**Hand-over after the visit: small camera aircraft**

The customer is a specialist maker who sells survey equipment through dealers to foresters, river wardens and search teams. These users want to look over ground they can't reach quickly. The maker wants a small electric aeroplane with a propeller and a camera that looks down and sends live pictures. About 100 a year.

What they need:

- Ready to fly at 600 g, including up to 45 g of camera and picture transmitter.
- 20 minutes in the air on the 11.1 V lithium packs their users already charge. Out to 5 km and back.
- From 100 m up, the picture must cover a strip at least 100 m wide.
- Slow enough to land at 9 m/s, fast enough to hold 15 m/s against wind. It must stand a 4 g pull-up.
- It takes off and lands on gravel tracks and mown grass, with stones up to 60 mm high, and touches down at up to 1 m/s of sink. The camera must survive this every time.
- The operators are trained for a day and aren't model pilots, so it must steady itself.
- It works with the maker's ground station: 868 MHz for commands and flight data, 2.4 GHz for pictures.
- It travels in an estate car. No piece may be longer than 1.2 m once it is taken apart, with one hand tool at most.
- Packs are changed in the field without tools.
- Whoever arms the motor must do it from outside, behind the propeller. If the radio link is lost, the motor stops. If the motor loses its supply, the aircraft must still steer.
- Dealers must be able to change motor, servos and electronics without cutting the airframe.
- Dry weather, 0 to 40 °C, dust and grass.

---

## What 600 g and 9 m/s ask for

I work the loads at 0.65 kg, so that some overweight is covered. Weight is then 6.4 N, and a 4 g pull-up is 25.5 N of lift.

Landing at 9 m/s with a lift coefficient of 1.1 needs 2 × 6.4 / (1.225 × 81 × 1.1) = 0.12 m² of wing. A span of 1,070 mm and a chord of 155 mm give about 0.16 m², which stalls near 7.7 m/s and stays under the 1.2 m limit.

On the ground I allow 10 N of drag at the wheels, for stones.

## Layout

| Choice | Option | Result |
|---|---|---|
| Wing | High, on a saddle | Chosen: the weight hangs below the wing, and the tips stay clear of stones |
| | Low | The weight sits above the wing, so it needs more upsweep to steady itself, and the tips run close to the ground |
| Landing | Wheels and tail skid | Chosen |
| | Hand launch, belly landing | The lens lies flush with the belly and would scrape on gravel |
| Wing build | Solid foam | 1,890 mm² × 1,070 mm × 0.15 g/cm³ = 300 g, half the aircraft; 340 g at 1.2 m |
| | Hollow foam with ribs | Chosen |

The propeller sits in the nose. The tail is on a slim boom, stiffened by a 6 × 5 mm carbon tube in its seam.

## A hollow wing

The foam is 150 g/l. The wing is routed from below into 18 bays, with 3 mm ribs and a 2 mm top wall, and closed by a 1 mm foam skin. A lighter foam would need thicker walls.

A 6 × 5 mm carbon tube, 700 mm long, is the spar. With even lift, the root moment is 12.75 N × 267 mm = 3,400 N mm. Over 11 mm³ that is 310 MPa, low for pultruded carbon.

## Holding the wing down

Two M3 screws stand 19 mm behind the leading edge, but the lift acts near 53 mm, so screws alone would let the rear rise. A plywood tongue at 115 mm hooks under the saddle. In the pull-up it takes 25.5 × 34 / 96 = 9 N and each screw about 8 N. Each lug presses on 4.5 × 3 mm of foam: 0.33 MPa.

The wing is set down 10.5 mm aft and pushed forward, and the screws then lock it. Bushes carry their clamping force past the foam.

## Motor and propeller

A three-blade 9 × 5 propeller at 9,000 rpm takes about 0.05 × 1.225 × 150³ × 0.229⁵ = 130 W, or 0.14 N m. The 2212 motor gives 0.15 N m at peak and 0.1 N m continuously, so full throttle is for climbing. It drives directly on its own two ball bearings.

The motor is screwed to the 3 mm face of a printed cowl. Its leads run behind a guide wall that stays 3 mm off the spinning bell, and a cable tie holds them. Where they cross ahead of the bell's rim, 2.75 mm is left.

## Four controls

Hinge moments are taken as 0.3 × pressure × area × chord at 15 m/s (138 Pa). Each surface has a 9 g servo with 0.05 N m rated and 0.15 N m at stall.

| Surface | Throw | Needs at the hinge |
|---|---|---|
| Aileron, each | ±20° | 0.008 N m |
| Elevator | ±15° | 0.039 N m, before its balance horns help |
| Rudder | ±25° | 0.008 N m |

The elevator's arm is 13.5 mm and its horn's lever 15 mm, so its servo sees 0.035 N m.

No screwdriver reaches the ears of the aileron servos. Each is therefore held in its pocket by a 1.5 mm plywood cover, screwed from below into two printed blocks beside the servo. The blocks take the push and pull of the rod, and double-sided tape on the cover keeps the servo from sliding outboard.

The tail rods are over 420 mm long. Bare 1 mm wire would buckle at 0.5 N. In a 2.5 mm carbon sleeve it holds 12 to 13 N, just above the 11 N of a stalled servo.

## Wheels, skid and camera

The legs are 2.5 mm music wire with a brace and a cross tie. With the aircraft level, the propeller clears the ground by 198.5 − 114.5 = 84 mm.

The camera sits 60 mm behind the nose face, so its 58 × 45° view passes ahead of the legs.

## Power, wiring and safety

Twenty minutes at a mean 30 W is 10 Wh. A 1.3 Ah pack holds 14.4 Wh.

The 5 V regulator is fed ahead of the motor's 20 A fuse. That fuse is the arming plug, in the right wall about 200 mm behind the propeller. Pulling it leaves the controls alive. A bonded holder would have to be cut out, with the power module and speed controller that are soldered to its leads. It is screwed from outside to a plywood seat on the wall instead.

A stabiliser board sits under the wing opening. The aileron leads have spare length in the cabin, so the wing can be set aside before it is unplugged.

## Pieces and processes at 100 a year

| Pieces | Material | Process | What it asks |
|---|---|---|---|
| Fuselage halves, canopy, wing, ailerons, tail surfaces | Foam | Routed | Inside corners rounded to the cutter, mostly 1.6 mm or more |
| Wing skin | Foam sheet | Laser-cut, curved warm | Even 1 mm thickness |
| Cowl, hatch, latch, nut bar, bushes, servo blocks, gear seat and retainer | PA12 | Nylon powder printing | Play at moving fits |
| Trays, battery stop, rails, doublers, wing tongue, servo covers, fuse seat | Plywood | Laser-cut | Flat shapes, tabs |
| Legs, brace, tie | Music wire | Bent, tinned | Solderable surface |
| Pushrods, skid | Spring steel 301 | Bent | Even bend radii |
| Adapter, spinner nut | Aluminium 6061-T6 | Turned | |
| Rod connectors, collars | Brass | Turned | |
| Autopilot board | FR4 | Etched, assembled | |

Motor, servos, propeller, wheels, hinges, horns, carbon tubes, radios and battery are bought.

## Building and servicing

1. Trays, nut bar and boom tube are glued into one fuselage half and align the other.
2. Gear seat, cowl and fuse seat follow.
3. The motor goes in through the hatch, over the battery stop. The electronics follow by the hatch, wing opening and belly.
4. Tail, pushrods, undercarriage and propeller are fitted.
5. Spar, servo blocks, servos and leads are laid in the open wing before the skin closes it. The servo covers are then screwed on.
6. The fuse goes in last.

To change a pack, pull the fuse, turn the latch a quarter, unplug, open the strap, and pull the ribbon.

## Check against the brief

| Target | Verdict |
|---|---|
| 600 g | Missed: about 640 g estimated, before cables and with only 14 g of camera and transmitter. With the full 45 g it is 640 − 14 + 45 = 671 g, and I see no cheap way to save so much: would you accept 700 g, cables included? Loads and flying time must then be reworked. The cables, still to be weighed, may have 700 − 671 = 29 g |
| 45 g payload | To be tested: the set fitted weighs 14 g. A heavier set adds to the overweight. Moving the battery its 8 mm aft balances only about 8 g more at the camera (108 × 8 / 113); with the full 45 g the balance point still moves about 4 mm forward, and the elevator's trim must be worked out for that |
| 20 minutes | To be tested: needs a mean draw near 30 W |
| 5 km and back | To be tested: 15 minutes at 11 m/s; radio range unproven |
| 100 m strip | Met: 2 × 100 × tan 29° = 111 m, long side of the picture across the track |
| 9 m/s landing | To be tested: 7.7 m/s calculated |
| 15 m/s | To be tested: the pitch gives 19 m/s without slip |
| 4 g | To be tested: the spar has margin on paper; the 0.33 MPa at the lugs must first be compared with the chosen foam's strength |
| Gravel, grass, 60 mm stones | Partly missed: with the aircraft level the propeller clears such stones by 24 mm, but 43 mm wheels can't roll over them and must pass beside. With the tail down, the elevator's rear edge is only about 50 mm up and would strike them. Rolling over them takes wheels of more than 120 mm, too heavy here, and a longer skid: can your users first clear the strip of all stones above 10 mm? At that height the wheels already need 6.4 × 18.2 / 11.5 = 10 N, all the drag I allow. Finer gravel and grass to be tested |
| 1 m/s sink | To be tested, and doubtful, above all on one wheel; the camera's survival is unproven too: see below |
| Steadies itself | To be tested |
| Ground station | Bands met: 868 MHz and 2.4 GHz. Not shown that your station understands both links: I need its radio protocol and video format |
| 1.2 m, one tool | Met: 1,070 mm; one 2 mm hex key |
| Pack change without tools | Met: fuse, latch, plugs and strap work by hand. Are your users' packs at most 35 × 72 × 22 mm, with an XT30 plug? |
| Arming, link loss, steering without motor | Met by the circuit; link loss to be tested |
| Dealer service | Met: motor and servos are screwed in, and the electronics are screwed or taped. An aileron servo comes out from below, and a thread tied to its lead draws the new one through the ribs. Fuse holder, power module and speed controller are soldered together and lift out as one set |
| 0 to 40 °C, dust | To be tested: cooling openings are unfiltered, and need gauze if grit reaches the motor |
| 100 a year | Met without moulds; not costed |

Weak spots:

- **Legs.** Wire of 2 mm would yield near 30 N a wheel (30 × 38 / 0.785 = 1,450 MPa). By then it would have stored about ½ × 60 N × 7.6 mm = 0.23 J, and 0.7 kg touching down at 1 m/s brings 0.35 J. At the same stress the 2.5 mm wire stores 0.23 × (2.5 / 2)² = 0.36 J, which is only just enough, so a hard landing can still bend it. It also pushes harder on the gear seat, with up to 30 × (2.5 / 2)³ = 59 N a wheel. If one wheel lands first, its leg stores only 0.36 / 2 = 0.18 J, which is too little. Each leg needs more spring, such as a coil, which isn't in the model yet. Repeated drops at 0.7 kg, level and on one wheel, must then show that the legs stay straight, the seat bears this and the camera survives.
- **Tail rods.** The buckling margin is thin, and the sum leaves out that the rod's bent end pushes 2.6 mm off its line. Each sleeve needs a guide halfway along the boom, still to be drawn.

The model that follows is worked for 0.65 kg and has the 43 mm wheels. I won't release it until the tail rods have their guides, and the legs have been changed and have passed their drop test. I also need your answers on weight, stones, packs and ground station first.

design.py (build123d, millimetres) builds the pieces and their assembly, and ends with product, the parts list, where each made piece names the folder of its shop programs. Its other words: bodies: what moves as one, the first standing still; joins: how the copies of a body hold; joints: a tree, each at 0 in the pose drawn; after: joints that move first; holds_by: the pair that keeps a setting, or hand, or load; flexible: thin and springy; stops: copies that meet at the end of a range; loops: pins that close a linkage; rolls: how it runs on the floor; cables: drawn only; order: each copy with the way it comes from, and how far; show: about six seconds of the product at work; along: threaded on before the wire is fixed; flexes: a piece that bends as the hinge; in_place: wound, tied or threaded where it sits; yearly: how many are made in a year; spec: the ratings, loads, sizes and flows of such a product; turn: leaves its place by turning; drives: what moves each axis; tools: tool points with their payload. Part 1 of 4:

FILE: design.py
"""Small electric reconnaissance aircraft: high wing, tractor propeller, wire undercarriage, four channels.

The aircraft's own frame has x toward its left wing, y aft from the nose face and z up from the thrust line.
STANCE sets it on the floor, on its wheels and tail skid.
"""

import functools
import math
from bisect import bisect
from itertools import accumulate

from build123d import *


DRAFT = 1.0  # on the bought mouldings
SIDES = (1, -1)  # left, right
UP = (Align.CENTER, Align.CENTER, Align.MIN)
DOWN = (Align.CENTER, Align.CENTER, Align.MAX)

# The airframe is routed from rigid foam. Its inside corners have the radius of the cutter that reaches them
SMALL_R, MIDDLE_R, BALL_R = 1.6, 2.6, 4.1

# Fuselage rows: y, half width, bottom, top, fullness below and above (2 is an ellipse), arch of the top, flare into the wing
FUSELAGE = [
    (0, 27, -26, 24.5, 4.5, 9, 6, 0),
    (18, 33.5, -30, 37, 4.5, 6.5, 4.5, 0),
    (44, 39, -34, 50, 4.5, 5, 2, 0),
    (72, 41.5, -36, 59, 4.5, 4.8, 1.5, 0),
    (100, 42.5, -37, 68, 4.5, 5.5, 1.5, 0),
    (132, 42.5, -38, 78.5, 4.5, 7, 1.5, 0),
    (170, 42.5, -38, 80, 4.5, 7, 1, 0),
    (220, 39.5, -36, 72, 4.5, 8, 0.5, 1),
    (250, 35.5, -33, 64, 4.2, 9, 0, 9),
    (275, 30.5, -29, 58, 4, 9, 0, 15),
    (300, 26, -25, 56, 3.7, 7.5, 0.5, 7),
    (330, 22, -20, 53.5, 3.5, 5.5, 1, 2),
    (395, 17, -11, 49, 3, 4.2, 1, 0),
    (475, 13.5, -1.5, 43, 3, 4, 0.5, 0),
    (535, 11, 4.5, 39, 3, 4, 0.5, 0),
    (600, 9, 9, 35.5, 3, 4, 0.5, 0),
    (650, 7.5, 12, 35, 3, 4, 0.5, 0),
]
# The room inside: y, side wall, floor, roof, fullness below and above. Its floor rises over the undercarriage, and beds the boom's tube
ROOM = [
    (14, 2.8, -26.5, 27, 4, 4),
    (44, 2.8, -31.5, 42, 4.2, 4.5),
    (72, 2.8, -33.5, 51, 4.2, 5),
    (100, 2.8, -34.5, 58, 4.2, 5.5),
    (132, 2.8, -30, 60.5, 5, 6),
    (170, 2.8, -30, 58.5, 5, 6),
    (200, 3.2, -34.5, 57, 4, 6),
    (250, 3, -30.5, 54.5, 3.9, 6),
    (275, 2.2, -26.5, 53.5, 3.8, 5.5),
    (330, 2, -18, 51, 3.3, 3.8),
    (395, 2, -5, 47, 3, 3.2),
    (475, 2, 3, 39.5, 2.8, 2.9),
    (535, 2, 8.5, 35.5, 2.6, 2.7),
    (570, 2, 12, 33.5, 2.5, 2.5),
]
BOOM, BOOM_LONG = Pos(0, 392, -3.5) * Rot(5.3, 0, 0), 245  # a carbon tube of the spar's section lies in the seam
TROUGH_D, TROUGHS = 4, ((542, 610), (504, 570))  # from and to which y the elevator's and the rudder's rod pass through the boom's wall
BELLY_OPENINGS = {"air inlet": (28, 13, 25), "camera window": (22, 22, 60), "air exit": (28, 34, 199)}  # width, length, y
SADDLE_THICK, SADDLE_GAP, WING_OPENING = 4, 0.3, (58, 130)  # the opening's width, and its end on the chord
GLUE_GAP, PLY, THIN_PLY = 0.2, 3, 1.5

# Cowl: the nose's face, which carries the motor, and its top between the two side seams
FACE_THICK, COWL_WALL, COWL_EDGE = 3, 1.2, 1.5
PANEL, PANEL_PLACE = (26, 21, 0.5), Pos(0, 16, 35.8) * Rot(32, 0, 0)
VENT_D, VENT_AT = 2, (-10, -8)
SHAFT_HOLE, COOLING_D, COOLING_X = 7, 7, 15
SPIGOT, COWL_LEDGE, CATCH = (44, -19, 10), 15, (20, 5)  # width, bottom and length; the height at which the top's flanges start; the latch's catch

# Cover: a foam canopy that carries the hatch plate and its latch
DECK = Pos(0, 44, 50) * Rot(18, 0, 0)
COVER_WIDE, COVER_LONG, COVER_GAP = 51, 79, 0.6
COVER_THICK, LEDGE = 6, 2.5
HATCH_WIDE, HATCH_LONG, HATCH_THICK, HATCH_TOP = 49, 29, 1.5, 0.6
TAPE, TAPE_TOP, TAPE_LAND = (24, 20, 0.05), -0.4, 6  # a film hinge, free over its land
LATCH = DECK * Pos(0, 15, HATCH_TOP)
KNOB = (5.4, 15, 3.8)
LATCH_SHAFT, LATCH_FLATS, LATCH_BOSS, LATCH_DEEP, LATCH_ROOM = 5, 3.8, 8.6, 8.5, 26
RING_CORD, RING_GAP = 1.5, 1.1  # an O-ring, squeezed a quarter, gives the latch its friction
TONGUE_WIDE, TONGUE_REACH, TONGUE_THICK, TONGUE_WASHER = 9, 20, 3, (6, 2.7, 0.5)
STOP, STOP_OUT = (7.5, 1.4), 9  # ribs that stand edgeways to the tongue
PRINT_PLAY = 0.25
PILOT = 1.8  # for 2.2 thread-forming screws

# Wing. Its frame starts at the leading edge, on the flat underside
WING = Pos(0, 120, 66) * Rot(-3, 0, 0)
SPAN, CHORD, EDGE = 1070, 155, 1.5
AIRFOIL = [(CHORD, EDGE), (140, 5.2), (116, 10.1), (93, 13.9), (70, 16.4), (47, 17.2), (28, 16), (15, 13.3), (7, 10), (2, 6.5), (0, 3.2), (2, 0.9), (8, 0)]
FLAT_TO, BLEND_R, TIP_FROM, TIP_R = 289, 2800, 455, 320  # flat, a long sweep, and the curl of the tip
CAP, CAP_SWEEP, CAP_END = 26, (10, 36), 0.7  # the rounded tip, what it takes from the leading and the trailing edge, and the share of the thickness that it keeps
ROOT_NOTCH, NOTCH_R, NOTCH_CHAMFER = (39, 31, 12.5), 3.5, 2.6  # half widths in front and behind, depth
PANEL_LINE, PANEL_GROOVE = 100, (1, 0.4, 140)
WING_WALL, BAY, BAY_CORNER, SKIN, SKIN_LAP = 2, (11, 136), 6, 1, 3
REBATE_R = 0.5  # at the foot of the skin's rebate, which stands as far off the skin
TONGUE_Y, TONGUE_SUNK, TONGUE_RIB = 115, 6, 10  # the tongue that holds the wing's rear down: its place on the chord, its depth in the wing, and the rib round it
LUG, LUG_UNDER, LUG_PLAY = (5, 4), 4.5, (0.5, 0.2)  # reach and height of its lugs, the foam over them, and their play aside and upward
WING_SLIDE, LUG_RAMP = 10.5, (3, 1.5)  # the wing is set down so far aft and pushed forward; the lugs' lead-in
# The bays between the ribs, inboard to outboard and front to back, on the middle and the left
BAYS = [(-40, 40, 28, TONGUE_Y - TONGUE_RIB / 2), (-40, 40, TONGUE_Y + TONGUE_RIB / 2, BAY[1]), (43, 98.5, *BAY), (101.5, 190, *BAY), (193, 283, *BAY), (286, 338, BAY[0], 105),
        (341, 379, BAY[0], 47), (341, 379, 86.5, 114), (382, 458, BAY[0], 105), (461, 502, *BAY)]
SPAR_D, SPAR_BORE, SPAR_LONG, SPAR_AT = 6, 5, 700, (42, 12.4)
LEAD_WAY, LEAD_NOTCH, LEAD_HOLE = 80, (6, 9), 16  # a servo's plug can be drawn through
WING_SCREW_X, WING_SCREW_Y = 34.5, 19
BUSH_D, BUSH_HIGH, BUSH_FLANGE, BUSH_PLAY = 5.5, 14, (9, 1.2), (0.1, 0.5)
NUT_BAR, NUT_BAR_SUNK, NUT_END, NUT_WEB = (11, 77), 4, 9, 1.5  # it is round where it is keyed into the walls
AILERON_X, AILERON_LONG, AILERON_HINGE, AILERON_AXIS, AILERON_HINGES = 372, 165, 120, 4.7, (-55, 55)
AILERON_LIFT, AILERON_FLAT, AILERON_BEVEL = 0.6, 2, 30  # it is straight, and shares the sweep's sag; half the height of its nose's flat, and the bevels' angle
WING_SERVO_Y = 72
SERVO_COVER, SERVO_COVER_IN, SERVO_COVER_PITCH, SERVO_BLOCK = (10, 33.4), 19.5, 27.9, (8, 4.8, 8)  # the cover lies inboard of the arm, across the case and the blocks before and behind it

# Tail. Each surface has x along its hinge line and y aft
TAIL_THICK, FIN_THICK, EDGE_BAND = 4, 5, 1  # the edges are round up to a flat band
TAIL = Pos(0, 655, 31)
TUBE_D, TUBE_BORE = 2.5, 1.2  # the carbon tube of the tail's spars and of the pushrods' sleeves
TAIL_SPAR_Y, TAILPLANE_SPAR, ELEVATOR_SPAR = 15, 230, 310
TAILPLANE_HALF, TAILPLANE_CHORD, ELEVATOR_HALF, ELEVATOR_CHORD = 122, 55, 162, 47
BALANCE, BALANCE_SLIT, TRIM_HALF, TRIM_CHORD = 59, 1.5, 106, 58
ELEVATOR_HINGES, ELEVATOR_HORN_X = (-95, -32, 32, 95), 12
FIN = Location(Plane((0, 665, 33), x_dir=(0, 0, 1), z_dir=(-1, 0, 0)))
FIN_HIGH, FIN_TIP, FIN_ROOT, DORSAL = 137, 26, (17, 78), (12, 185)
FIN_TAB = (8, 30, 52)  # depth, and how far its ends lie ahead of the hinge
DORSAL_FOOT = 8  # the strake's foot rises so far with the boom
RUDDER_FOOT, RUDDER_CHORD, RUDDER_TIP, RUDDER_RAKE = 6, 46, 30, 14
RUDDER_HINGES, RUDDER_HORN_Z = (32, 112), 15
HINGE_GAP, KNUCKLE, HINGE_SHANK, HINGE_LONG, HINGE_NOTCH = 0.5, 3, 2, 12, (5, 1.75)

# Servos (9 g micro size) and linkages
SERVO_CASE, SERVO_AXIS, SERVO_UP, SERVO_DOWN = (22.8, 12.2), 6.1, 6.8, 15.9
SERVO_EARS, SERVO_PITCH, EAR_THICK, EAR_HOLE = 32.3, 27.8, 2.5, 2
SERVO_COLLAR, SPLINE, ARM_TOP, ARM_THICK, ARM_HOLES = (11.6, 4), 4.8, 15, 1.5, (13.5, 10.5, 7.5)
SERVO_MID = SERVO_AXIS - SERVO_CASE[0] / 2
TAIL_SERVO = (6.6, 232, -3)
POST_D, POST_HIGH, POST_HOLE_AT, POST_HOLE, POST_STUD, CLIP_GROOVE = 4.5, 8, 4, 1.4, 2, (1.5, 0.45)
POST_GROOVE = ARM_THICK + 0.1  # from the shoulder
POST_LONG, POST_TAPPED, POST_DRILLED = POST_GROOVE + CLIP_GROOVE[1] + 1, 5, 6
ROD_D, ROD_BEND, ROD_EYE, TAIL_ROD = 1, 2, 1.1, 442
ROD_ASIDE, ROD_TIP = 2.6, 3.4  # a bent end reaches so far to each side of its horn or arm
SLEEVE_FROM, SLEEVE_LONG = 14, 400  # a tail rod in its sleeve buckles at 13 N; its servo stalls at 11 N
KEEPER, KEEPER_CLIP, KEEPER_PLAY = (11, 3.6, 1), (3, 2.6), 0.15
HORN_HIGH, HORN_THICK, HORN_FOOT, HORN_PEGS, HORN_PEG = 13, 1.5, (6, 21, 1.2), (9, 21), (2.6, 6.8)
HORN_SOCKET, HORN_PLATE, AILERON_GRIP = (4.2, 3.8), 1, 3.2  # the back plate's pegs stand in sockets on the foot; the foam between the two

# Drive. The adapter and the propeller have z forward from the nose face
MOTOR_Y = FACE_THICK
MOTOR = Pos(0, MOTOR_Y, 0) * Rot(-90, 0, 0) * Rot(0, 0, 45)
MOTOR_D, MOTOR_LONG, MOTOR_BASE, STATOR, MOTOR_BEARING = 27.9, 27, (25.6, 4.5), (22, 12), (7.94, 3.57)  # size 2212
MOTOR_HOLES, MOTOR_TAPPED = [(8, 0), (-8, 0), (0, 9.5), (0, -9.5)], 4  # 16 x 19 motor pattern, M3
MOTOR_TUBE = MOTOR_LONG - 3.5
MOTOR_BEARINGS = (0, MOTOR_TUBE - MOTOR_BEARING[1])
SHAFT_D, SHAFT_OUT = 3.17, 14
BLADE_ANGLE = 17.5
SPINDLE = Rot(90, 0, 0) * Rot(0, 0, BLADE_ANGLE)
ADAPTER_BACK, ADAPTER_D, ADAPTER_FLANGE = 2.5, 11, (15, 2)
ADAPTER_BORE, ADAPTER_DRILL, ADAPTER_REAMED, ADAPTER_DRILLED, GRUB_AT, SHAFT_FLAT = 3.2, 3.1, 10, 10.5, 6.5, 0.3
STUD_D, STUD_PITCH, THREAD_FROM, STUD_TO = 5, 0.8, 22, 32.5  # M5
HUB_BACK, HUB_D, HUB_THICK, HUB_BORE = 15, 20, 10, 5.1
HUB_POCKET = (4.8, 7.8, 7.5)  # radii and depth of its coring
SPINNER_D, SPINNER_LONG, SPINNER_RIM, SPINNER_ARC, SPINNER_TIP = 14, 18, 2.5, 26, 1.2
SPINNER_THREAD, SPINNER_DRILLED, SPINNER_FLATS = 9, 10.5, (12, 9)  # for a 12 mm spanner
PROPELLER_D, PROPELLER_PITCH, ROOT_ANGLE = 229, 127, 35
BLADE = [(7, 8.5, 3.9), (16, 8.5, 3.6), (26, 12, 3), (38, 16, 2.5), (52, 17, 2.2), (68, 15.5, 1.9), (84, 13.4, 1.6), (100, 11, 1.4), (110, 9.2, 1.2)]  # radius, chord, thickness
BLADE_EDGE = 0.8

# The motor's three leads lie one over the other, behind a guide on the cowl's right side that keeps them off the bell
PHASE_PITCH, PHASE_EXIT, PHASE_R = 2.3, 9.3, 7  # their spacing, how far from the shaft they leave the base, and the radius of their bend
PHASE_X, PHASE_Y, PHASES_HIGH = GLUE_GAP + (PHASE_PITCH - SPIGOT[0]) / 2, FACE_THICK + PHASE_PITCH / 2, 3 * PHASE_PITCH
GUIDE_WALL, GUIDE_GAP, GUIDE_EDGE = 1.5, 3, 0.5  # its thickness, its least gap to the bell, and the radius at its ends
GUIDE_ENTRY = 10  # the spigot is notched up to this height, so that the leads drop in from above
CABLE_TIE, CABLE_TIE_HEAD, CABLE_TIE_Y, GUIDE_NECK = (2.5, 1), (5, 4.7, 3.6), 25, 3.5  # cable tie 2.5 x 100, and the width of its seat

# Undercarriage
TRACK, AXLE_Y, AXLE_Z, WHEEL_D, WHEEL_WIDE = 232, 125, -177, 43, 16
RIM_D, RIM_WALL, RIM_FLANGE, WHEEL_BOSS, WHEEL_BORE, SPOKES = 20, 1, 23, (5, 19), 2.7, 6
COLLAR_D, COLLAR_LONG, COLLAR_BORE, WHEEL_PLAY = 6, 4, 2.55, 0.2
AXLE_WASHER = (6, 2.7, 0.5)
LEG_D, BRACE_D, TIE_D = 2.5, 1.5, 0.8
LEG_BEND, BRACE_BEND, TIE_BEND, SKID_BEND = 4, 3, 2, 4  # radii of the wires' centre lines
LEG_FOOT_X, LEG_ROOT_X, LEG_Y, BRACE_Y, GEAR_SEAT_Z = 103, 36, 138, 166, -35
BINDING_FROM, BINDING_LONG, BINDING_WALL = 58, 24, 0.4
GEAR_SEAT, GEAR_BOSS, GEAR_SCREWS = (56, 38, 1.5), (5.2, 5.5), (45, 15)
RETAINER_LONG, RETAINER_WALL, RETAINER_WEB = 67, 1.5, (12, 2)  # the webs' width and thickness
SKID_D, SKID_LASHING, THREAD_WALL = 1.5, (211, 28), 0.3  # from where on the boom's tube, and over what length, it is lashed under it
SKID_UNDER, SKID_FROM = (SPAR_D + SKID_D) / 2, 185  # ahead of the lashing it is bedded in the foam
SKID_POINTS = [*[tuple((BOOM * Pos(0, y, -SKID_UNDER)).position)[1:] for y in (SKID_FROM, BOOM_LONG - 2)], (672, -36), (688, -24)]

# Trays and equipment
TRAY_TOP, TRAY_WIDE, TRAY_FROM, TRAY_TO, TAB = -9, 58, 49, 205, 12
TRAY_TABS = ((70, 39.3), (130, 40.5), (178, 40.1))  # y of each tab, and the x at which it ends in the wall
SERVO_TABS = ((-8.5, 37.4), (8.5, 35.1))  # the same, from the middle of the servos' tray
GUARD, GUARD_PLY, GUARD_TAB, TENON = (40, -15, 2), 4, (37.6, -7), 16  # the battery's stop: width, bottom, top; its arms' end and bottom. The motor lifts out over it
SERVO_TRAY, SERVO_PLAY, DOUBLER = (54, 40), 0.5, (21, 7)
SERVO_SLIDE, LEAD_ROOM = 6, 3  # a servo drops in so far outboard, where its lead has room
BATTERY, BATTERY_PAD, PAD_Y = (35, 72, 22), (20, 60, 2), 87
PULL_TAB = (12, 0.4, 18)  # width, thickness, and how far its end leans up and aft
BATTERY_Y = TRAY_FROM + PULL_TAB[1] + BATTERY[1] / 2  # against its stop; it may be set 8 further aft
STRAP, STRAP_Y, STRAP_LAP = (12, 1), 92, (10, 21)  # its ends lap between these heights above the tray
POWER_PLUG, MOTOR_PLUG, BALANCE_PLUG = (5.2, 10.2), (5.3, 11.9), (12.4, 7.8, 5.7)  # XT30, MR30 and JST XH connectors
SOCKET_LONG, PLUG_IN, PLUG_OUT = 13, 6, 6
CONTROLLER, WALL_PAD = (25, 42, 8), (39.6, 96, 16)  # it is taped on a flat of the right wall, the video transmitter on the left one
MODULE, MODULE_Y = (30, 18, 8), 140
FUSE_HOLDER, FUSE, FUSE_BLADE = (13, 20, 9), (8.8, 10.9, 3.6), (7.5, 2.8, 0.8)  # mini blade fuse
FUSE_AT = (34.5, TRAY_TABS[-1][0], TRAY_TOP + FUSE_HOLDER[2] / 2)  # in the right wall, on the tray's rear tab
FUSE_SEAT, FUSE_SCREW_Y = (13, 27), 7.8  # glued on a flat outside the wall, it takes the push and pull on the fuse
CAMERA, CAMERA_Y, LENS, FOAM_PAD = (19, 19, 11), BELLY_OPENINGS["camera window"][2], (12, 10), 2  # its view passes ahead of the undercarriage
TRANSMITTER, TRANSMITTER_DROP, VIDEO_WHIP = (18, 24, 5), 12, (3, 31)  # a quarter wave at 2.4 GHz
RECEIVER, RADIO_WHIP = (24, 16, 7), (1.2, 86)  # a quarter wave at 868 MHz
NAVIGATOR, NAVIGATOR_Y = (18, 18, 6), 141  # its place on the chord, under the saddle
BOARD, BOARD_CORNER, BOARD_Y, BOARD_MID = (50, 44, 1.2), 2, 169, 4  # under the wing's opening; its middle lies aft of its origin
BOARD_HOLES, RAIL = (43, 37), (8, 45)
TRAY_SCREW, TRAY_PILOT = (2, 7), 1.5
HEADERS, HEADER_STEP, HEADER_Y, PIN_PITCH, PIN_HOLE, HEADER_SHROUD = 5, 6.5, 14.5, 2.54, 1, (5.1, 10.2, 11.8)  # 2.54 mm servo headers
PORTS, PORT_Y = {"radio": (-13, 4), "supply": (0, 6), "GPS": (13, 4)}, 22  # x and poles of the board's JST PH sockets
PH_PITCH, PH_HOLE, PH_ENDS, PH_SIDES, PH_HIGH, PH_MATED = 2, 0.75, 1.95, (1.7, 2.8), 6, 8  # JST PH
PLUG_HIGH, CORE_D, POWER_D = 14, 1.1, 2.2
M2_HOLE, M3_HOLE, M2_DRILL, M3_DRILL, M5_DRILL = 2.2, 3.4, 1.6, 2.5, 4.2
BREAK = 0.3  # chamfer on turned edges and at the mouths of bores


def point(place, x=0, y=0, z=0):
    return (place * Pos(x, y, z)).position


def heading(place, x, y, z):
    return point(place, x, y, z) - place.position


def between(rows, at):
    """The row at that place, on curves that pass through the given rows and never overshoot them."""
    k = min(max(bisect([row[0] for row in rows], at) - 1, 0), len(rows) - 2)

    def slope(i, j):
        p, q = ((rows[n + 1][j] - rows[n][j]) / (rows[n + 1][0] - rows[n][0]) for n in (max(i - 1, 0), min(i, len(rows) - 2)))
        return 2 * p * q / (p + q) if p * q > 0 else 0

    step = rows[k + 1][0] - rows[k][0]
    t = (at - rows[k][0]) / step
    return [(1 - t) ** 2 * ((1 + 2 * t) * a + t * step * slope(k, j)) + t * t * ((3 - 2 * t) * b + (t - 1) * step * slope(k + 1, j))
            for j, (a, b) in enumerate(zip(rows[k], rows[k + 1]))]


def outline(*corners):
    """A face through corners (x, y) or (x, y, radius)."""
    with BuildSketch() as sketch:
        Polygon(*[c[:2] for c in corners], align=None)
        for x, y, radius in (c for c in corners if len(c) > 2):
            fillet(sketch.vertices().sort_by_distance((x, y, 0))[0], radius)
    face = sketch.face()
    return face if face.normal_at().Z > 0 else -face


def both_sides(corners):
    return [*corners, *[(-x, *rest) for x, *rest in corners[::-1]]]


def drilled(d, depth):
    """A blind hole down from z = 0, with the point of a 118 degree drill."""
    with BuildPart() as hole:
        with BuildSketch(Plane.XZ):
            add(outline((0, 0), (d / 2, 0), (d / 2, -depth), (0, -depth - d / 2 / math.tan(math.radians(59)))))
        revolve(axis=Axis.Z)
    return hole.part


def lead_in(d):
    """The chamfer at the mouth of a hole that goes down from z = 0."""
    return Solid.make_cone(d / 2 + BREAK, d / 4, d / 4 + BREAK, -Plane.XY)


def turned(*corners):
    """The solid of a profile (radius, z) about z."""
    with BuildPart() as part:
        with BuildSketch(Plane.XZ):
            add(outline(*corners))
        revolve(axis=Axis.Z)
    return part.part


def bent_wire(points, d, radius):
    with BuildPart() as wire:
        with BuildLine() as path:
            FilletPolyline(*points, radius=radius)
        with BuildSketch(Plane(points[0], z_dir=Vector(points[1]) - Vector(points[0]))):
            Circle(d / 2)
        sweep(path=path.line)
    return wire.part


# ---------------------------------------------------------------- places

def rise(x):
    """Height of the wing's underside: flat, a long sweep past the aileron, and curling up to the tip."""
    sweep = min(max(abs(x), FLAT_TO), TIP_FROM) - FLAT_TO
    start = TIP_R * (TIP_FROM - FLAT_TO) / BLEND_R
    curl = max(abs(x) - TIP_FROM, 0) + start
    return BLEND_R - math.sqrt(BLEND_R**2 - sweep**2) + math.sqrt(TIP_R**2 - start**2) - math.sqrt(TIP_R**2 - curl**2)


def wing_panel(side):
    """On the wing's underside, at the leading edge ahead of an aileron's middle."""
    return Pos(side * AILERON_X, 0, rise(AILERON_X)) * Rot(0, -side * math.degrees(math.asin((AILERON_X - FLAT_TO) / BLEND_R)), 0)


AILERON_LINE = Pos(0, AILERON_HINGE, AILERON_LIFT + AILERON_AXIS)
ARM_MID = ARM_TOP - ARM_THICK / 2
ELEVATOR_HORN = Pos(ELEVATOR_HORN_X, 0, -TAIL_THICK / 2)
RUDDER_HORN = Pos(RUDDER_HORN_Z, 0, FIN_THICK / 2) * Rot(0, 180, 0)
AILERON_HORN = Pos(0, 0, -AILERON_AXIS)
AILERONS = [WING * wing_panel(side) * AILERON_LINE for side in SIDES]
TAIL_SPARS = [Pos(0, side * TAIL_SPAR_Y, (TUBE_D - TAIL_THICK) / 2) for side in (-1, 1)]

# The four controls: elevator, rudder, left aileron, right aileron
SURFACES = [TAIL, FIN, *AILERONS]
HORNS = [TAIL * ELEVATOR_HORN, FIN * RUDDER_HORN, *[place * AILERON_HORN for place in AILERONS]]
HORN_PLATES = [horn * Pos(0, 0, grip) for horn, grip in zip(HORNS, (TAIL_THICK, FIN_THICK, AILERON_GRIP, AILERON_GRIP))]
SERVO_SIDES = (-1, 1, *SIDES)  # the tail rods cross inside the boom, and leave it on the far sides
SERVOS = [*[Pos(side * TAIL_SERVO[0], *TAIL_SERVO[1:]) * Rot(0, 0, 90) for side in SERVO_SIDES[:2]],
          *[WING * wing_panel(side) * Location(Plane((-side * ARM_MID, WING_SERVO_Y, SERVO_CASE[1] / 2), x_dir=(0, 1, 0), z_dir=(side, 0, 0))) for side in SIDES]]
ARMS = [servo * Rot(0, 0, -90 * side) for servo, side in zip(SERVOS, SERVO_SIDES)]
SERVO_COVERS = [WING * wing_panel(side) * Pos(-side * SERVO_COVER_IN, WING_SERVO_Y + SERVO_MID, 0) for side in SIDES]
SERVO_BLOCKS = [cover * Pos(0, end * SERVO_COVER_PITCH / 2, 0) for cover in SERVO_COVERS for end in SIDES]
COVER_SCREWS = [block * Pos(0, 0, -THIN_PLY) * Rot(180, 0, 0) for block in SERVO_BLOCKS]
# A tail rod is clamped in a connector on its arm's outer hole; an aileron rod hooks into the second hole
ARM_PIVOTS = [point(arm, ARM_HOLES[k // 2], 0, ARM_MID) for k, arm in enumerate(ARMS)]
HORN_PIVOTS = [point(horn, z=-HORN_HIGH) for horn in HORNS]
TIP_WAYS = [heading(horn, toward, 0, 0) for horn, toward in zip(HORNS, (-1, -1, -1, 1))]  # inboard, and at the rudder upward
ROD_STARTS = [*[point(arm, ARM_HOLES[0], 0, ARM_TOP + POST_HOLE_AT) for arm in ARMS[:2]], *[pivot - tip * ROD_ASIDE for pivot, tip in zip(ARM_PIVOTS[2:], TIP_WAYS[2:])]]
ROD_WAYS = [(pivot - tip * ROD_ASIDE - start).normalized() for start, pivot, tip in zip(ROD_STARTS, HORN_PIVOTS, TIP_WAYS)]
AILERON_ROD = (HORN_PIVOTS[2] - ARM_PIVOTS[2]).length


def square_to(way, other):
    return way - other * way.dot(other)


POSTS = [Location(Plane(point(arm, ARM_HOLES[0], 0, ARM_TOP), x_dir=square_to(way, heading(arm, 0, 0, 1)), z_dir=heading(arm, 0, 0, 1))) for arm, way in zip(ARMS[:2], ROD_WAYS)]
# At a horn's eye: x runs toward the tip of the rod's bent end, and the rod leaves toward -y
RODS = [Location(Plane(pivot, x_dir=square_to(tip, way), z_dir=tip.cross(way))) for pivot, tip, way in zip(HORN_PIVOTS, TIP_WAYS, ROD_WAYS)]
KEEPERS = [*RODS, *[rod * Pos(0, -AILERON_ROD, 0) * Rot(180, 0, 0) for rod in RODS[2:]]]
HINGES = [place * Pos(x, 0, 0) for place, xs in zip(SURFACES, (ELEVATOR_HINGES, RUDDER_HINGES, AILERON_HINGES, AILERON_HINGES)) for x in xs]

GEAR = Pos(0, (LEG_Y + BRACE_Y) / 2, GEAR_SEAT_Z)
GEAR_HOLES = [(x * GEAR_SCREWS[0] / 2, y * GEAR_SCREWS[1] / 2) for x in SIDES for y in SIDES]
LEG_POINTS = both_sides([(TRACK / 2 + WHEEL_BOSS[1] / 2 + COLLAR_LONG + 1.5, AXLE_Y, AXLE_Z), (LEG_FOOT_X, AXLE_Y, AXLE_Z), (LEG_ROOT_X, LEG_Y, GEAR_SEAT_Z - LEG_D / 2)])
LEG_WAY = (Vector(LEG_POINTS[2]) - Vector(LEG_POINTS[1])).normalized()
LEG_AFT = LEG_WAY.cross(Vector(1, 0, 0)).normalized()
LEGS = [Location(Plane((side * LEG_FOOT_X, AXLE_Y, AXLE_Z), x_dir=LEG_AFT, z_dir=(side * LEG_WAY.X, LEG_WAY.Y, LEG_WAY.Z))) * Pos(0, 0, BINDING_FROM) for side in SIDES]
BRACE_POINTS = both_sides([*[tuple(point(LEGS[0], (LEG_D + BRACE_D) / 2, 0, z)) for z in (0, BINDING_LONG + 4)], (LEG_ROOT_X, BRACE_Y, GEAR_SEAT_Z - BRACE_D / 2)])
TIE_POINTS = both_sides([tuple(point(LEGS[0], -(LEG_D + TIE_D) / 2, 0, z)) for z in (0, BINDING_LONG + 3)])
WHEELS = [Pos(side * TRACK / 2, AXLE_Y, AXLE_Z) * Rot(0, side * 90, 0) for side in SIDES]
COLLARS = [wheel * Pos(0, 0, WHEEL_BOSS[1] / 2 + WHEEL_PLAY) * Rot(0, 0, 90) for wheel in WHEELS]

FACING_FORWARD = Rot(90, 0, 0)  # a plate's x and y lie along the aircraft's x and z
BOARD_PLACE = Pos(0, BOARD_Y, TRAY_TOP + PLY)
BOARD_SCREWS = [(x * BOARD_HOLES[0] / 2, BOARD_MID + y * BOARD_HOLES[1] / 2) for x in SIDES for y in SIDES]
HEADER_XS = [(k - (HEADERS - 1) / 2) * HEADER_STEP for k in range(HEADERS)]
HEADER_PLACES = [BOARD_PLACE * Pos(x, HEADER_Y, BOARD[2]) for x in HEADER_XS]
PORT_PLACES = {name: BOARD_PLACE * Pos(x, PORT_Y, BOARD[2]) for name, (x, _) in PORTS.items()}
SERVO_TRAY_PLACE = Pos(0, TAIL_SERVO[1] + SERVO_MID, TAIL_SERVO[2] - PLY)
SERVO_SCREWS = [(x * TAIL_SERVO[0], y * SERVO_PITCH / 2) for x in SIDES for y in SIDES]
TRAY_UNDER = TRAY_TOP - PLY
BATTERY_PLACE = Pos(0, BATTERY_Y, TRAY_TOP + BATTERY_PAD[2])
STRAP_TOP = BATTERY_PLACE * Pos(0, STRAP_Y - BATTERY_Y, BATTERY[2] + STRAP[1])  # hook tape parks the battery's two plugs here
POWER = STRAP_TOP * Location(Plane((-6, -9, POWER_PLUG[0] / 2), x_dir=(0, 0, 1), z_dir=(0, 1, 0)))
BALANCER = STRAP_TOP * Pos(8, 0, 0)
LEFT_PAD, RIGHT_PAD = (Pos(side * WALL_PAD[0], *WALL_PAD[1:]) * Rot(0, -side * 90, 0) for side in SIDES)
TRANSMITTER_PLACE = LEFT_PAD * Pos(-TRANSMITTER_DROP, 0, 0)
VIDEO_PORTS = {poles: Location(Plane((0, end * TRANSMITTER[1] / 2, 2), x_dir=(end, 0, 0), z_dir=(0, end, 0))) * Rot(0, 0, 180) for poles, end in ((2, 1), (3, -1))}  # on the transmitter: supply, camera
RECEIVER_PLACE = Pos(0, TRAY_TO - RECEIVER[1] / 2 - 1, TRAY_UNDER) * Rot(0, 180, 0)
NAVIGATOR_PLACE = WING * Pos(0, NAVIGATOR_Y, -SADDLE_THICK - NAVIGATOR[2])
MODULE_PLACE = Pos(0, MODULE_Y, TRAY_TOP)
FUSE_PLACE = Pos(-FUSE_AT[0], *FUSE_AT[1:]) * Rot(0, 0, 180)
FUSE_SEAT_PLACE = FUSE_PLACE * Pos(FUSE_HOLDER[0] / 2, 0, 0) * Rot(0, 90, 0)
FUSE_SCREWS = [FUSE_SEAT_PLACE * Pos(0, side * FUSE_SCREW_Y, THIN_PLY) for side in SIDES]
MOTOR_SOCKET = Location(Plane((0, -CONTROLLER[1] / 2, CONTROLLER[2] - MOTOR_PLUG[0] / 2), x_dir=(0, 0, 1), z_dir=(0, -1, 0)))  # on the speed controller


def stance():
    """The place at which wheels and skid touch the floor."""
    a, corner, b = (Vector(0, *p) for p in SKID_POINTS[-3:])
    u, v = (a - corner).normalized(), (b - corner).normalized()
    reach = corner + (u + v).normalized() * (SKID_BEND / math.sin(math.radians(u.get_angle(v) / 2))) - Vector(0, AXLE_Y, AXLE_Z)
    pitch = math.atan2(reach.Z, reach.Y) + math.asin((WHEEL_D / 2 - SKID_BEND - SKID_D / 2) / reach.length)
    return Pos(0, 0, WHEEL_D / 2) * Rot(-math.degrees(pitch), 0, 0) * Pos(0, -AXLE_Y, -AXLE_Z)


STANCE = stance()


# ---------------------------------------------------------------- fuselage, cowl and cover

def fuselage_section(y, half, low, high, below, above, arch=0, flare=0):
    """The outline at y, through evenly spaced points. It starts in the middle of the right side."""
    fine = []
    for k in range(401):
        turn = math.pi * (k / 400 - 0.5)
        power = 2 / (above if turn > 0 else below)
        out, up = math.cos(turn) ** power if 0 < k < 400 else 0, math.copysign(abs(math.sin(turn)) ** power, turn)
        fine.append(Vector((half + flare * max(up, 0) ** 4) * out, y, (low + high) / 2 + (high - low) / 2 * up - arch * out**2 * max(up, 0)))
    run = [0, *accumulate((b - a).length for a, b in zip(fine, fine[1:]))]
    spots = [(bisect(run, s := run[-1] * k / 28) - 1, s) for k in range(1, 28)]
    left = [fine[0], *(fine[i] + (fine[i + 1] - fine[i]) * ((s - run[i]) / (run[i + 1] - run[i])) for i, s in spots), fine[-1]]
    right = [Vector(-p.X, p.Y, p.Z) for p in left]
    return Wire([Edge.make_spline([*right[14:0:-1], *left, *right[-2:14:-1]], periodic=True, parameters=list(range(57)))])


def stations(start, end, step):
    count = round((end - start) / step)
    return [start + (end - start) * k / count for k in range(count + 1)]


@functools.cache
def fuselage_body(start, end, inset=0):
    sections = []
    for y in stations(start, end, 11):
        row, ahead = between(FUSELAGE, y), between(FUSELAGE, y + 1)
        sections.append(fuselage_section(y, *(row[i] + way * inset * math.hypot(1, ahead[i] - row[i]) for i, way in ((1, -1), (2, 1), (3, -1))), *row[4:]))
    return Solid.make_loft(sections)


def foam_body():
    return fuselage_body(FACE_THICK, FUSELAGE[-1][0])


@functools.cache
def cabin_room():
    """The hollow of the fuselage, before its ends are rounded"""
    sections = []
    for y in stations(ROOM[0][0], ROOM[-1][0], 14):
        (_, wall, *row), half, ahead = between(ROOM, y), between(FUSELAGE, y)[1], between(FUSELAGE, y + 1)[1]
        sections.append(fuselage_section(y, half - wall * math.hypot(1, ahead - half), *row))
    return Solid.make_loft(sections)


def across(*corners, start=-5, end=60):
    """A side view (y, z) drawn along x."""
    with BuildPart() as prism:
        extrude(Plane.YZ.offset(start) * outline(*corners), amount=end - start)
    return prism.part


def oblong(y0, y1, z0, z1, *radius):
    return [(y0, z0, *radius), (y1, z0, *radius), (y1, z1, *radius), (y0, z1, *radius)]


def side_view(place, *corners):
    return [(point(place, 0, y, z).Y, point(place, 0, y, z).Z, *radius) for y, z, *radius in corners]


def ball_cut(start, end, d, toward, high=0):
    """What a ball cutter takes between two places of its centre. It comes from toward, and clears so much above its centre."""
    start, end = Vector(start), Vector(end)
    along, long = (end - start).normalized(), (end - start).length
    place = Plane((start + end) / 2, x_dir=along, z_dir=square_to(Vector(toward), along))
    with BuildPart() as cut:
        with BuildSketch(place):
            SlotCenterToCenter(long, d)
            split(bisect_by=Plane.XZ)
        revolve(axis=Axis(start, along), revolution_arc=180)
        if high:
            with BuildSketch(place):
                SlotCenterToCenter(long, d)
            extrude(amount=high)
    return cut.part


def wall_tabs():
    """Front, back, bottom, top and end of each tab that the trays and the battery's stop have in the wall."""
    trays = [*[(y, TRAY_UNDER, x) for y, x in TRAY_TABS], *[(SERVO_TRAY_PLACE.position.Y + y, SERVO_TRAY_PLACE.position.Z, x) for y, x in SERVO_TABS]]
    return [*[(y - TAB / 2, y + TAB / 2, z, z + PLY, x) for y, z, x in trays], (TRAY_FROM - GUARD_PLY, TRAY_FROM, GUARD_TAB[1], GUARD[2], GUARD_TAB[0])]


def tab_slots():
    """Side view and floor of the slot for each tab."""
    play, over = 0.15, SMALL_R - 0.1
    return [(oblong(y0 - (over if flat else play), y1 + (over if flat else play), z0 - (play if flat else over), z1 + (play if flat else over), SMALL_R), x)
            for y0, y1, z0, z1, x in wall_tabs() for flat in [y1 - y0 > z1 - z0]]


def wall_flat(side):
    """Side view and floor of the flat for the video transmitter (left) or the speed controller (right)"""
    (x, y, z), (high, long, _), drop = WALL_PAD, *((TRANSMITTER, TRANSMITTER_DROP) if side > 0 else (CONTROLLER, 0))
    long += 2 * PH_MATED * (side > 0)
    return oblong(y - long / 2 - 2, y + long / 2 + 2, z - drop - high / 2 - 1, z - drop + high / 2 + 1, BALL_R), x


def round_pocket(place, y, z, d):
    return side_view(place, *oblong(y - d / 2, y + d / 2, z - d / 2, z + d / 2, d / 2 - 0.01))


def cowl_ledge(gap=0):
    """Side view of the line on which the flanges of the cowl's top lie."""
    front, back = Vector(FACE_THICK, COWL_LEDGE + gap), Vector(*side_view(DECK, (0, gap - COVER_THICK))[0])
    return [tuple(front + (front - back) * 0.25)[:2], tuple(back)[:2]]


def lug_way():
    """Side view of the way for a lug of the wing's tongue: down at the opening's end, then forward under the saddle"""
    front, back, low = TONGUE_Y - PLY - BALL_R, WING_OPENING[1], -LUG_UNDER - 2 * BALL_R - 0.3
    lip = 2 * (TONGUE_Y + WING_SLIDE) - back
    return side_view(WING, (front, low, BALL_R), (back, low, BALL_R), (back, 6, BALL_R), (lip, 6, BALL_R),
                     (lip, LUG_RAMP[1] - LUG_UNDER), (lip - LUG_RAMP[0], -LUG_UNDER), (front, -LUG_UNDER, BALL_R))


def seam_pockets():
    """What is routed into each half from its seam: side view and floor"""
    ledge, rear, seat, (spigot, bottom, long) = COVER_WIDE / 2 + COVER_GAP, COVER_LONG + COVER_GAP, GEAR_SEAT[1] / 2 + BALL_R, SPIGOT
    relief, boss, (lashed, lashing) = 2 * MIDDLE_R + 0.2, GEAR_BOSS[0] / 2 + 0.1, SKID_LASHING
    (fin_y, fin_z), (tab, aft, fore), nose = tuple(FIN.position)[1:], FIN_TAB, TAIL.position.Y - TAILPLANE_CHORD
    skid = Location(Plane((0, *SKID_POINTS[1]), x_dir=(1, 0, 0), z_dir=Vector(1, 0, 0).cross(Vector(0, *SKID_POINTS[2]) - Vector(0, *SKID_POINTS[1]))))
    return {
        "nose opening": (oblong(-6, FACE_THICK + long + 10, bottom, 45, BALL_R), spigot / 2),
        "hatch opening": (side_view(DECK, *oblong(-40, rear, -22, 9, BALL_R)), ledge - LEDGE),
        "ledge for cowl and cover": ([*cowl_ledge(), *side_view(DECK, (rear - relief, -COVER_THICK), (rear - relief, -COVER_THICK - relief / 2, MIDDLE_R),
                                                                (rear, -COVER_THICK - relief / 2, MIDDLE_R), (rear, 8, MIDDLE_R), (-56, 8, MIDDLE_R))], ledge),
        "seat for the hinge tape": (side_view(DECK, *oblong(COVER_LONG - 3, COVER_LONG + TAPE[1], TAPE_TOP - TAPE[2], 5, SMALL_R)), TAPE[0] / 2 + 0.3),
        "land under the hinge tape": (side_view(DECK, *oblong(COVER_LONG - 3, COVER_LONG + (COVER_GAP + TAPE_LAND) / 2, TAPE_TOP - 1.2, 3, SMALL_R)), TAPE[0] / 2 + 0.3),
        "wing opening": (side_view(WING, *oblong(WING_SCREW_Y, WING_OPENING[1], -16, 6, BALL_R)), WING_OPENING[0] / 2),
        "way for the wing's tongue": (lug_way(), WING_OPENING[0] / 2 + LUG[0]),
        "key for the nut bar": (round_pocket(WING, WING_SCREW_Y, -NUT_BAR_SUNK, NUT_BAR[0] + GLUE_GAP), NUT_BAR[1] / 2 + GLUE_GAP),
        "flat for the GPS": (side_view(WING, *oblong(WING_OPENING[1] - 6, NAVIGATOR_Y + NAVIGATOR[1] / 2 + 2, -SADDLE_THICK - 7, -SADDLE_THICK, MIDDLE_R)), NAVIGATOR[0] / 2 + 1),
        **{name: (oblong(y - long / 2, y + long / 2, -46, -21, MIDDLE_R), wide / 2) for name, (wide, long, y) in BELLY_OPENINGS.items()},
        "rebate for the gear seat": (side_view(GEAR, *oblong(-seat, seat, -11, GEAR_SEAT[2], BALL_R)), GEAR_SEAT[0] / 2 + 7),
        **{f"slot for its {name} bosses": (side_view(GEAR, *oblong(y - boss, y + boss, -3, GEAR_BOSS[1] + 4, MIDDLE_R)), GEAR_SCREWS[0] / 2 + boss)
           for name, y in (("front", -GEAR_SCREWS[1] / 2), ("rear", GEAR_SCREWS[1] / 2))},
        "seat for the tailplane": (oblong(nose - GLUE_GAP, TAIL.position.Y + 2, TAIL.position.Z - TAIL_THICK / 2, 39, SMALL_R), 10.5),
        "slot for the fin": ([(fin_y - DORSAL[1] - GLUE_GAP, fin_z + DORSAL_FOOT, SMALL_R), (nose, fin_z), (nose + 5, fin_z, SMALL_R), (nose + 5, 48, SMALL_R), (fin_y - DORSAL[1] - GLUE_GAP, 48, SMALL_R)], FIN_THICK / 2),
        "slot for the fin's tab": (oblong(fin_y - fore - GLUE_GAP, fin_y - aft + GLUE_GAP, fin_z - tab - 1.3, fin_z, SMALL_R), FIN_THICK / 2),
        "room for the lashing": (side_view(BOOM, *oblong(lashed - 4, lashed + lashing + 2, -SKID_UNDER - SKID_D / 2 - 0.5, SPAR_D / 2 + 0.5, SMALL_R)), SPAR_D / 2 + 0.5),
        "bed for the skid": (side_view(BOOM, *oblong(SKID_FROM - 2, lashed, -SKID_UNDER - SKID_D / 2, -1, SMALL_R)), SKID_D / 2),
        "groove for the skid": (side_view(skid, *oblong(-7, 14, -2.3, 1.4, SMALL_R)), SKID_D / 2),
    }


def fuse_window():
    (_, y, z), (_, long, high) = FUSE_AT, FUSE_HOLDER
    return oblong(y - long / 2 - 0.1, y + long / 2 + 0.1, z - high / 2 - 0.1, z + high / 2 + 0.1, SMALL_R), FUSE_AT[0] - 3


def fuse_flat():
    """Side view and floor of the flat outside the wall, for the fuse holder's seat"""
    (_, y, z), (high, long) = FUSE_AT, FUSE_SEAT
    return oblong(y - long / 2 - 0.2, y + long / 2 + 0.2, z - high / 2 - 0.2, z + high / 2 + 0.2, SMALL_R), FUSE_AT[0] + FUSE_HOLDER[0] / 2


def boom_groove():
    return point(BOOM), point(BOOM, y=BOOM_LONG)


def rod_trough(side):
    """Both ends of the trough in which a pushrod leaves the boom, drawn for the left side."""
    start, way, ends = (each[SIDES.index(side)] for each in (ROD_STARTS, ROD_WAYS, TROUGHS))
    return [Vector(side * p.X, p.Y, p.Z) for p in (start + way * ((y - start.Y) / way.Y) for y in ends)]


def notch_corners(gap=0, ahead=16):
    """The left side of the wing's root notch, from ahead of the leading edge; with a gap, the deck that stands in it."""
    front, back, deep = ROOT_NOTCH
    return [(front + (front - back) * ahead / deep * 0.8 - 0.6 * gap, -ahead), (back - 0.6 * gap, deep - gap, NOTCH_R - gap)]


def saddle():
    """The wing's seat. It runs out into the rear deck at the trailing edge, and leaves the front deck standing in the root notch."""
    corners = notch_corners(SADDLE_GAP)
    with BuildPart() as seat:
        extrude(outline(*corners, (-5, corners[1][1]), (-5, CHORD + 20), (70, CHORD + 20), (70, corners[0][1])), amount=30)
        fillet([edge for edge in seat.edges().group_by(Axis.Z)[0] if corners[0][1] < edge.center().Y < ROOT_NOTCH[2]], BALL_R)
    return WING * seat.part


@functools.cache
def plain_half():
    with BuildPart() as room:
        add(cabin_room())
        fillet([room.faces().sort_by(Axis.Y)[end].edge() for end in (0, -1)], BALL_R)
    with BuildPart() as half:
        add(foam_body())
        split(bisect_by=Plane.YZ, keep=Keep.TOP)
        add(room.part, mode=Mode.SUBTRACT)
        add(saddle(), mode=Mode.SUBTRACT)
        add(ball_cut(*boom_groove(), SPAR_D, (-1, 0, 0), 1), mode=Mode.SUBTRACT)
        for corners, floor in (*seam_pockets().values(), *tab_slots()):
            add(across(*corners, end=floor), mode=Mode.SUBTRACT)
    return half.part


def fuselage_half(side):
    """The halves are set to each other by the trays, the nut bar and the boom's tube. The right one has the fuse holder's window."""
    with BuildPart() as half:
        add(plain_half())
        add(across(*wall_flat(side)[0], end=WALL_PAD[0]), mode=Mode.SUBTRACT)
        add(ball_cut(*rod_trough(side), TROUGH_D, (1, 0, 0), 15), mode=Mode.SUBTRACT)
        if side < 0:
            for corners, floor in (fuse_window(), fuse_flat()):
                add(across(*corners, start=floor), mode=Mode.SUBTRACT)
            mirror(about=Plane.YZ, mode=Mode.REPLACE)
    return half.part


def make_left_fuselage_half():
    return fuselage_half(1)


def make_right_fuselage_half():
    return fuselage_half(-1)


def nose_holes():
    """x, z and diameter of the holes in the cowl's face: for the shaft, for air, and for the motor's screws."""
    return [(0, 0, SHAFT_HOLE), *[(side * COOLING_X, 0, COOLING_D) for side in SIDES], *[(point(MOTOR, *at).X, point(MOTOR, *at).Z, M3_HOLE) for at in MOTOR_HOLES]]


def lead_guide():
    """A wall inside the phase leads' bend and along the whole bell, with a floor under them and a neck for the cable tie"""
    side, front, end = PHASE_X + PHASE_PITCH / 2, PHASE_Y + PHASE_PITCH / 2, MOTOR_Y + MOTOR_LONG
    with BuildPart() as guide:
        with BuildSketch() as plan:
            for inset, mode in ((0, Mode.ADD), (GUIDE_WALL, Mode.SUBTRACT)):
                add(outline((side + inset, front + inset, PHASE_R - PHASE_PITCH / 2 - inset), (0, front + inset), (0, end), (side + inset, end)), mode=mode)
            split(bisect_by=Plane.YZ.offset(-MOTOR_D / 2 - GUIDE_GAP), keep=Keep.BOTTOM)
            fillet(plan.vertices().group_by(Axis.X)[-1] + plan.vertices().group_by(Axis.Y)[-1], GUIDE_EDGE)
        extrude(amount=PHASES_HIGH / 2 + GUIDE_WALL, both=True)
        with BuildSketch(Plane.XY.offset(-PHASES_HIGH / 2)):
            add(outline(*oblong(side - PHASE_PITCH, side + GUIDE_WALL, FACE_THICK, CABLE_TIE_Y - GUIDE_NECK / 2)))
        extrude(amount=-GUIDE_WALL)
        with Locations(*[(side + GUIDE_WALL / 2, CABLE_TIE_Y, up * (PHASES_HIGH + GUIDE_WALL) / 2) for up in SIDES]):
            Box(GUIDE_WALL, GUIDE_NECK, GUIDE_WALL, mode=Mode.SUBTRACT)
    return guide.part

def make_cowl():
    half, rear, (spigot, bottom, long) = COVER_WIDE / 2 + COVER_GAP - GLUE_GAP, -COVER_GAP, SPIGOT
    under, reach = HATCH_TOP - LATCH_DEEP - RING_GAP, 55
    top = [*cowl_ledge(0.1)[:1], *side_view(DECK, (rear, -COVER_THICK - 0.05), (rear, 10), (-56, 10))]
    with BuildPart() as inside:
        add(fuselage_body(1, reach, COWL_WALL))
        add(across((FACE_THICK, 0), *side_view(DECK, (rear - COWL_WALL, -30), (rear - COWL_WALL, 10)), (FACE_THICK, 50), start=COWL_WALL - half, end=half - COWL_WALL), mode=Mode.INTERSECT)
    with BuildPart() as kept:
        add(across(*top, start=-half, end=half))
        add(inside.part, mode=Mode.SUBTRACT)
        add(across(*oblong(-2, FACE_THICK, -40, 40), start=-40, end=40))
        with BuildSketch(Plane.XZ.offset(-FACE_THICK)):  # the spigot
            with Locations((0, bottom + GLUE_GAP)):
                Rectangle(spigot - 2 * GLUE_GAP, 65, align=(Align.CENTER, Align.MIN))
            with Locations((0, bottom + GLUE_GAP + COWL_WALL)):
                Rectangle(spigot - 2 * (GLUE_GAP + COWL_WALL), 65, align=(Align.CENTER, Align.MIN), mode=Mode.SUBTRACT)
        extrude(amount=-long)
        add(across(*oblong(FACE_THICK, FACE_THICK + long, -PHASES_HIGH / 2, GUIDE_ENTRY), start=-spigot / 2, end=0), mode=Mode.SUBTRACT)  # for the phase leads
        add(lead_guide())
        add(across(*side_view(DECK, *oblong(rear - CATCH[1], rear, under, 5)), start=-CATCH[0] / 2, end=CATCH[0] / 2))
    with BuildPart() as panel:
        with BuildSketch(Plane(PANEL_PLACE).offset(-5)):
            RectangleRounded(*PANEL[:2], 2)
        extrude(amount=10)
        add(fuselage_body(1, reach, -PANEL[2]), mode=Mode.INTERSECT)
        add(fuselage_body(1, reach, COWL_WALL / 2), mode=Mode.SUBTRACT)
    with BuildPart() as cowl:
        add(fuselage_body(0, reach))
        fillet(cowl.faces().sort_by(Axis.Y)[0].edges(), COWL_EDGE)
        add(kept.part, mode=Mode.INTERSECT)
        add(panel.part)
        with BuildSketch(Plane.XZ.offset(1)):
            for x, z, d in nose_holes():
                with Locations((x, z)):
                    Circle(d / 2)
        extrude(amount=-FACE_THICK - 2, mode=Mode.SUBTRACT)
        with Locations(PANEL_PLACE * Pos(*VENT_AT)):
            Cylinder(VENT_D / 2, 8, mode=Mode.SUBTRACT)
    return cowl.part


def make_boom_tube():
    return tube(SPAR_D, SPAR_BORE, BOOM_LONG)


def canopy_top():
    return fuselage_body(33, 132)


def canopy_outline():
    return oblong(-COVER_WIDE / 2, COVER_WIDE / 2, 0, COVER_LONG, 1.5)


def canopy_pockets():
    """Plan and floor of the seats for the hatch and the hinge tape, and of the room for the latch"""
    tape, latch = TAPE[0] / 2 + 0.6, (DECK.inverse() * LATCH).position.Y
    return {"seat for the hatch": (oblong(-COVER_WIDE / 2 - 4, COVER_WIDE / 2 + 4, -4, HATCH_LONG + COVER_GAP / 2, SMALL_R), HATCH_TOP - HATCH_THICK),
            "room for the latch": (oblong(-LATCH_ROOM / 2, LATCH_ROOM / 2, -4, latch + LATCH_ROOM / 2, 2), -COVER_THICK - 0.3),
            "seat for the hinge tape": (oblong(-tape, tape, COVER_LONG - TAPE[1] / 2, COVER_LONG + 4, SMALL_R), TAPE_TOP - TAPE[2]),
            "land under the hinge tape": (oblong(-tape, tape, COVER_LONG + (COVER_GAP - TAPE_LAND) / 2, COVER_LONG + 4, SMALL_R), TAPE_TOP - 1.2)}


def make_canopy():
    with BuildPart() as canopy:
        extrude(Plane.XY.offset(-COVER_THICK) * outline(*canopy_outline()), amount=COVER_THICK + 3)
        for corners, floor in canopy_pockets().values():
            extrude(Plane.XY.offset(floor) * outline(*corners), amount=12, mode=Mode.SUBTRACT)
        add(DECK.inverse() * canopy_top(), mode=Mode.INTERSECT)
    return canopy.part


def make_hatch():
    off = (TONGUE_WIDE + STOP[0]) / 2
    with BuildPart() as hatch:
        with BuildSketch():
            with Locations((0, HATCH_LONG / 2 - (DECK.inverse() * LATCH).position.Y)):
                RectangleRounded(HATCH_WIDE, HATCH_LONG, 2)
        extrude(amount=-HATCH_THICK)
        Cylinder(LATCH_BOSS / 2, LATCH_DEEP, align=DOWN)  # the latch's boss and its two stops
        with BuildSketch():
            with Locations(Pos(-off, -STOP_OUT), Pos(STOP_OUT, off) * Rot(0, 0, 90)):
                Rectangle(*STOP)
        extrude(amount=-LATCH_DEEP - RING_GAP - TONGUE_THICK)
        Cylinder(LATCH_SHAFT / 2 + PRINT_PLAY, LATCH_DEEP, align=DOWN, mode=Mode.SUBTRACT)
    return hatch.part


def make_latch_knob():
    shoulder = LATCH_DEEP + RING_GAP
    with BuildPart() as knob:
        with BuildSketch():
            Ellipse(KNOB[1] / 2, KNOB[0] / 2, rotation=90)
        extrude(amount=KNOB[2])
        fillet(knob.edges().group_by(Axis.Z)[-1], 0.6)
        Cylinder(LATCH_SHAFT / 2, shoulder + TONGUE_THICK, align=DOWN)
        with Locations(*[(side * (LATCH_FLATS / 2 + 1), 0, -shoulder) for side in SIDES]):
            Box(2, LATCH_SHAFT, TONGUE_THICK, align=DOWN, mode=Mode.SUBTRACT)
        with Locations((0, 0, -shoulder - TONGUE_THICK)):
            Cylinder(PILOT / 2, 7.2, align=UP, mode=Mode.SUBTRACT)
    return knob.part


def make_latch_tongue():
    with BuildPart() as tongue:
        with BuildSketch():
            with Locations((0, (TONGUE_WIDE / 2 - TONGUE_REACH) / 2)):
                SlotOverall(TONGUE_REACH + TONGUE_WIDE / 2, TONGUE_WIDE, rotation=90)
        extrude(amount=TONGUE_THICK)
        with BuildSketch():
            Circle((LATCH_SHAFT + PRINT_PLAY) / 2)
            Rectangle(LATCH_FLATS + PRINT_PLAY, 2 * LATCH_SHAFT, mode=Mode.INTERSECT)
        extrude(amount=TONGUE_THICK, mode=Mode.SUBTRACT)
        chamfer(tongue.edges().group_by(Axis.Z)[-1].sort_by_distance((0, -TONGUE_REACH, TONGUE_THICK))[0], 0.6)  # it leads in under the catch
    return tongue.part


def make_hinge_tape():
    with BuildPart() as tape:
        with BuildSketch():
            RectangleRounded(*TAPE[:2], 2)
        extrude(amount=TAPE[2])
    return tape.part


# ---------------------------------------------------------------- wing

def airfoil_curve(x=0, lift=0, lead=0, chord=CHORD, thick=1):
    """The section from the trailing edge over the top and round the nose, at x."""
    steps = [0, *accumulate(math.sqrt(math.dist(a, b)) for a, b in zip(AIRFOIL, AIRFOIL[1:]))]
    points = [Vector(x, lead + y * chord / CHORD, lift + min(z, EDGE + (z - EDGE) * thick)) for y, z in AIRFOIL]
    ways = [(points[1] - points[0]) / steps[1], Vector(0, (points[-1] - points[-2]).Y * 1.3 / (steps[-1] - steps[-2]), 0)]
    return Edge.make_spline(points, ways, parameters=steps, scale=False)


def closed(curve, floor=None):
    """A curve closed by a level underside."""
    a, b = curve @ 0, curve @ 1
    corners = [b, Vector(a.X, a.Y, b.Z), a] if floor is None else [b, Vector(b.X, b.Y, floor), Vector(a.X, a.Y, floor), a]
    return Wire([curve, *(Edge.make_line(p, q) for p, q in zip(corners, corners[1:]))])


@functools.cache
def ceiling_curve():
    """The underside of the wing's top wall"""
    top = airfoil_curve()
    inner = [top @ (k / 200) + Vector(0, -(top % (k / 200)).Z, (top % (k / 200)).Y) * WING_WALL for k in range(186)]
    rows, front, back = [(p.Y, p.Z) for p in inner[::-1]], BAY[0] - 3, BAY[1] + 3
    ys = [front + (back - front) * (k / 12) ** 1.5 for k in range(13)]
    return Edge.make_spline([(0, y, between(rows, y)[1]) for y in ys])


def wing_bay(x0, x1, y0, y1):
    """The room between two ribs, open below"""
    with BuildPart() as bay:
        add(Solid.make_loft([closed(ceiling_curve().moved(Pos(x, 0, rise(x))), floor=-9) for x in stations(x0 - 2, x1 + 2, (x1 - x0 + 4) / 4)]))
        extrude(Plane.XY.offset(-7) * outline(*oblong(x0, x1, y0, y1, BAY_CORNER)), amount=50, mode=Mode.INTERSECT)
        fillet(bay.faces().sort_by(Axis.Z)[-1].edges(), BALL_R)
    return bay.part


def tip_curves():
    """Sections of the rounded tip, which ends in a low flat."""
    turns = [math.radians(10 * k) for k in range(9)]
    return [airfoil_curve(x := SPAN / 2 - CAP + CAP * math.sin(t) / math.sin(turns[-1]), rise(x), CAP_SWEEP[0] * (1 - math.cos(t)),
                          CHORD - sum(CAP_SWEEP) * (1 - math.cos(t)), 1 - (1 - CAP_END) * (t / turns[-1]) ** 3) for t in turns]


def under_wing(low, high, plan, half=SPAN / 2):
    """What lies between two heights above the wing's underside, within a plan."""
    with BuildPart() as sheet:
        with BuildSketch(Plane.XZ.offset(50)):
            with BuildLine():
                for z in (low, high):
                    at = lambda x: (x, rise(x) + z)
                    Line(at(-FLAT_TO), at(FLAT_TO))
                    for side in SIDES:
                        for start, end in ((FLAT_TO, TIP_FROM), (TIP_FROM, half)):
                            ThreePointArc(*(at(side * x) for x in (start, (start + end) / 2, end)))
                for side in SIDES:
                    Line((side * half, rise(half) + low), (side * half, rise(half) + high))
            make_face()
        extrude(amount=-(CHORD + 100))
        extrude(plan, amount=60, both=True, mode=Mode.INTERSECT)
    return sheet.part
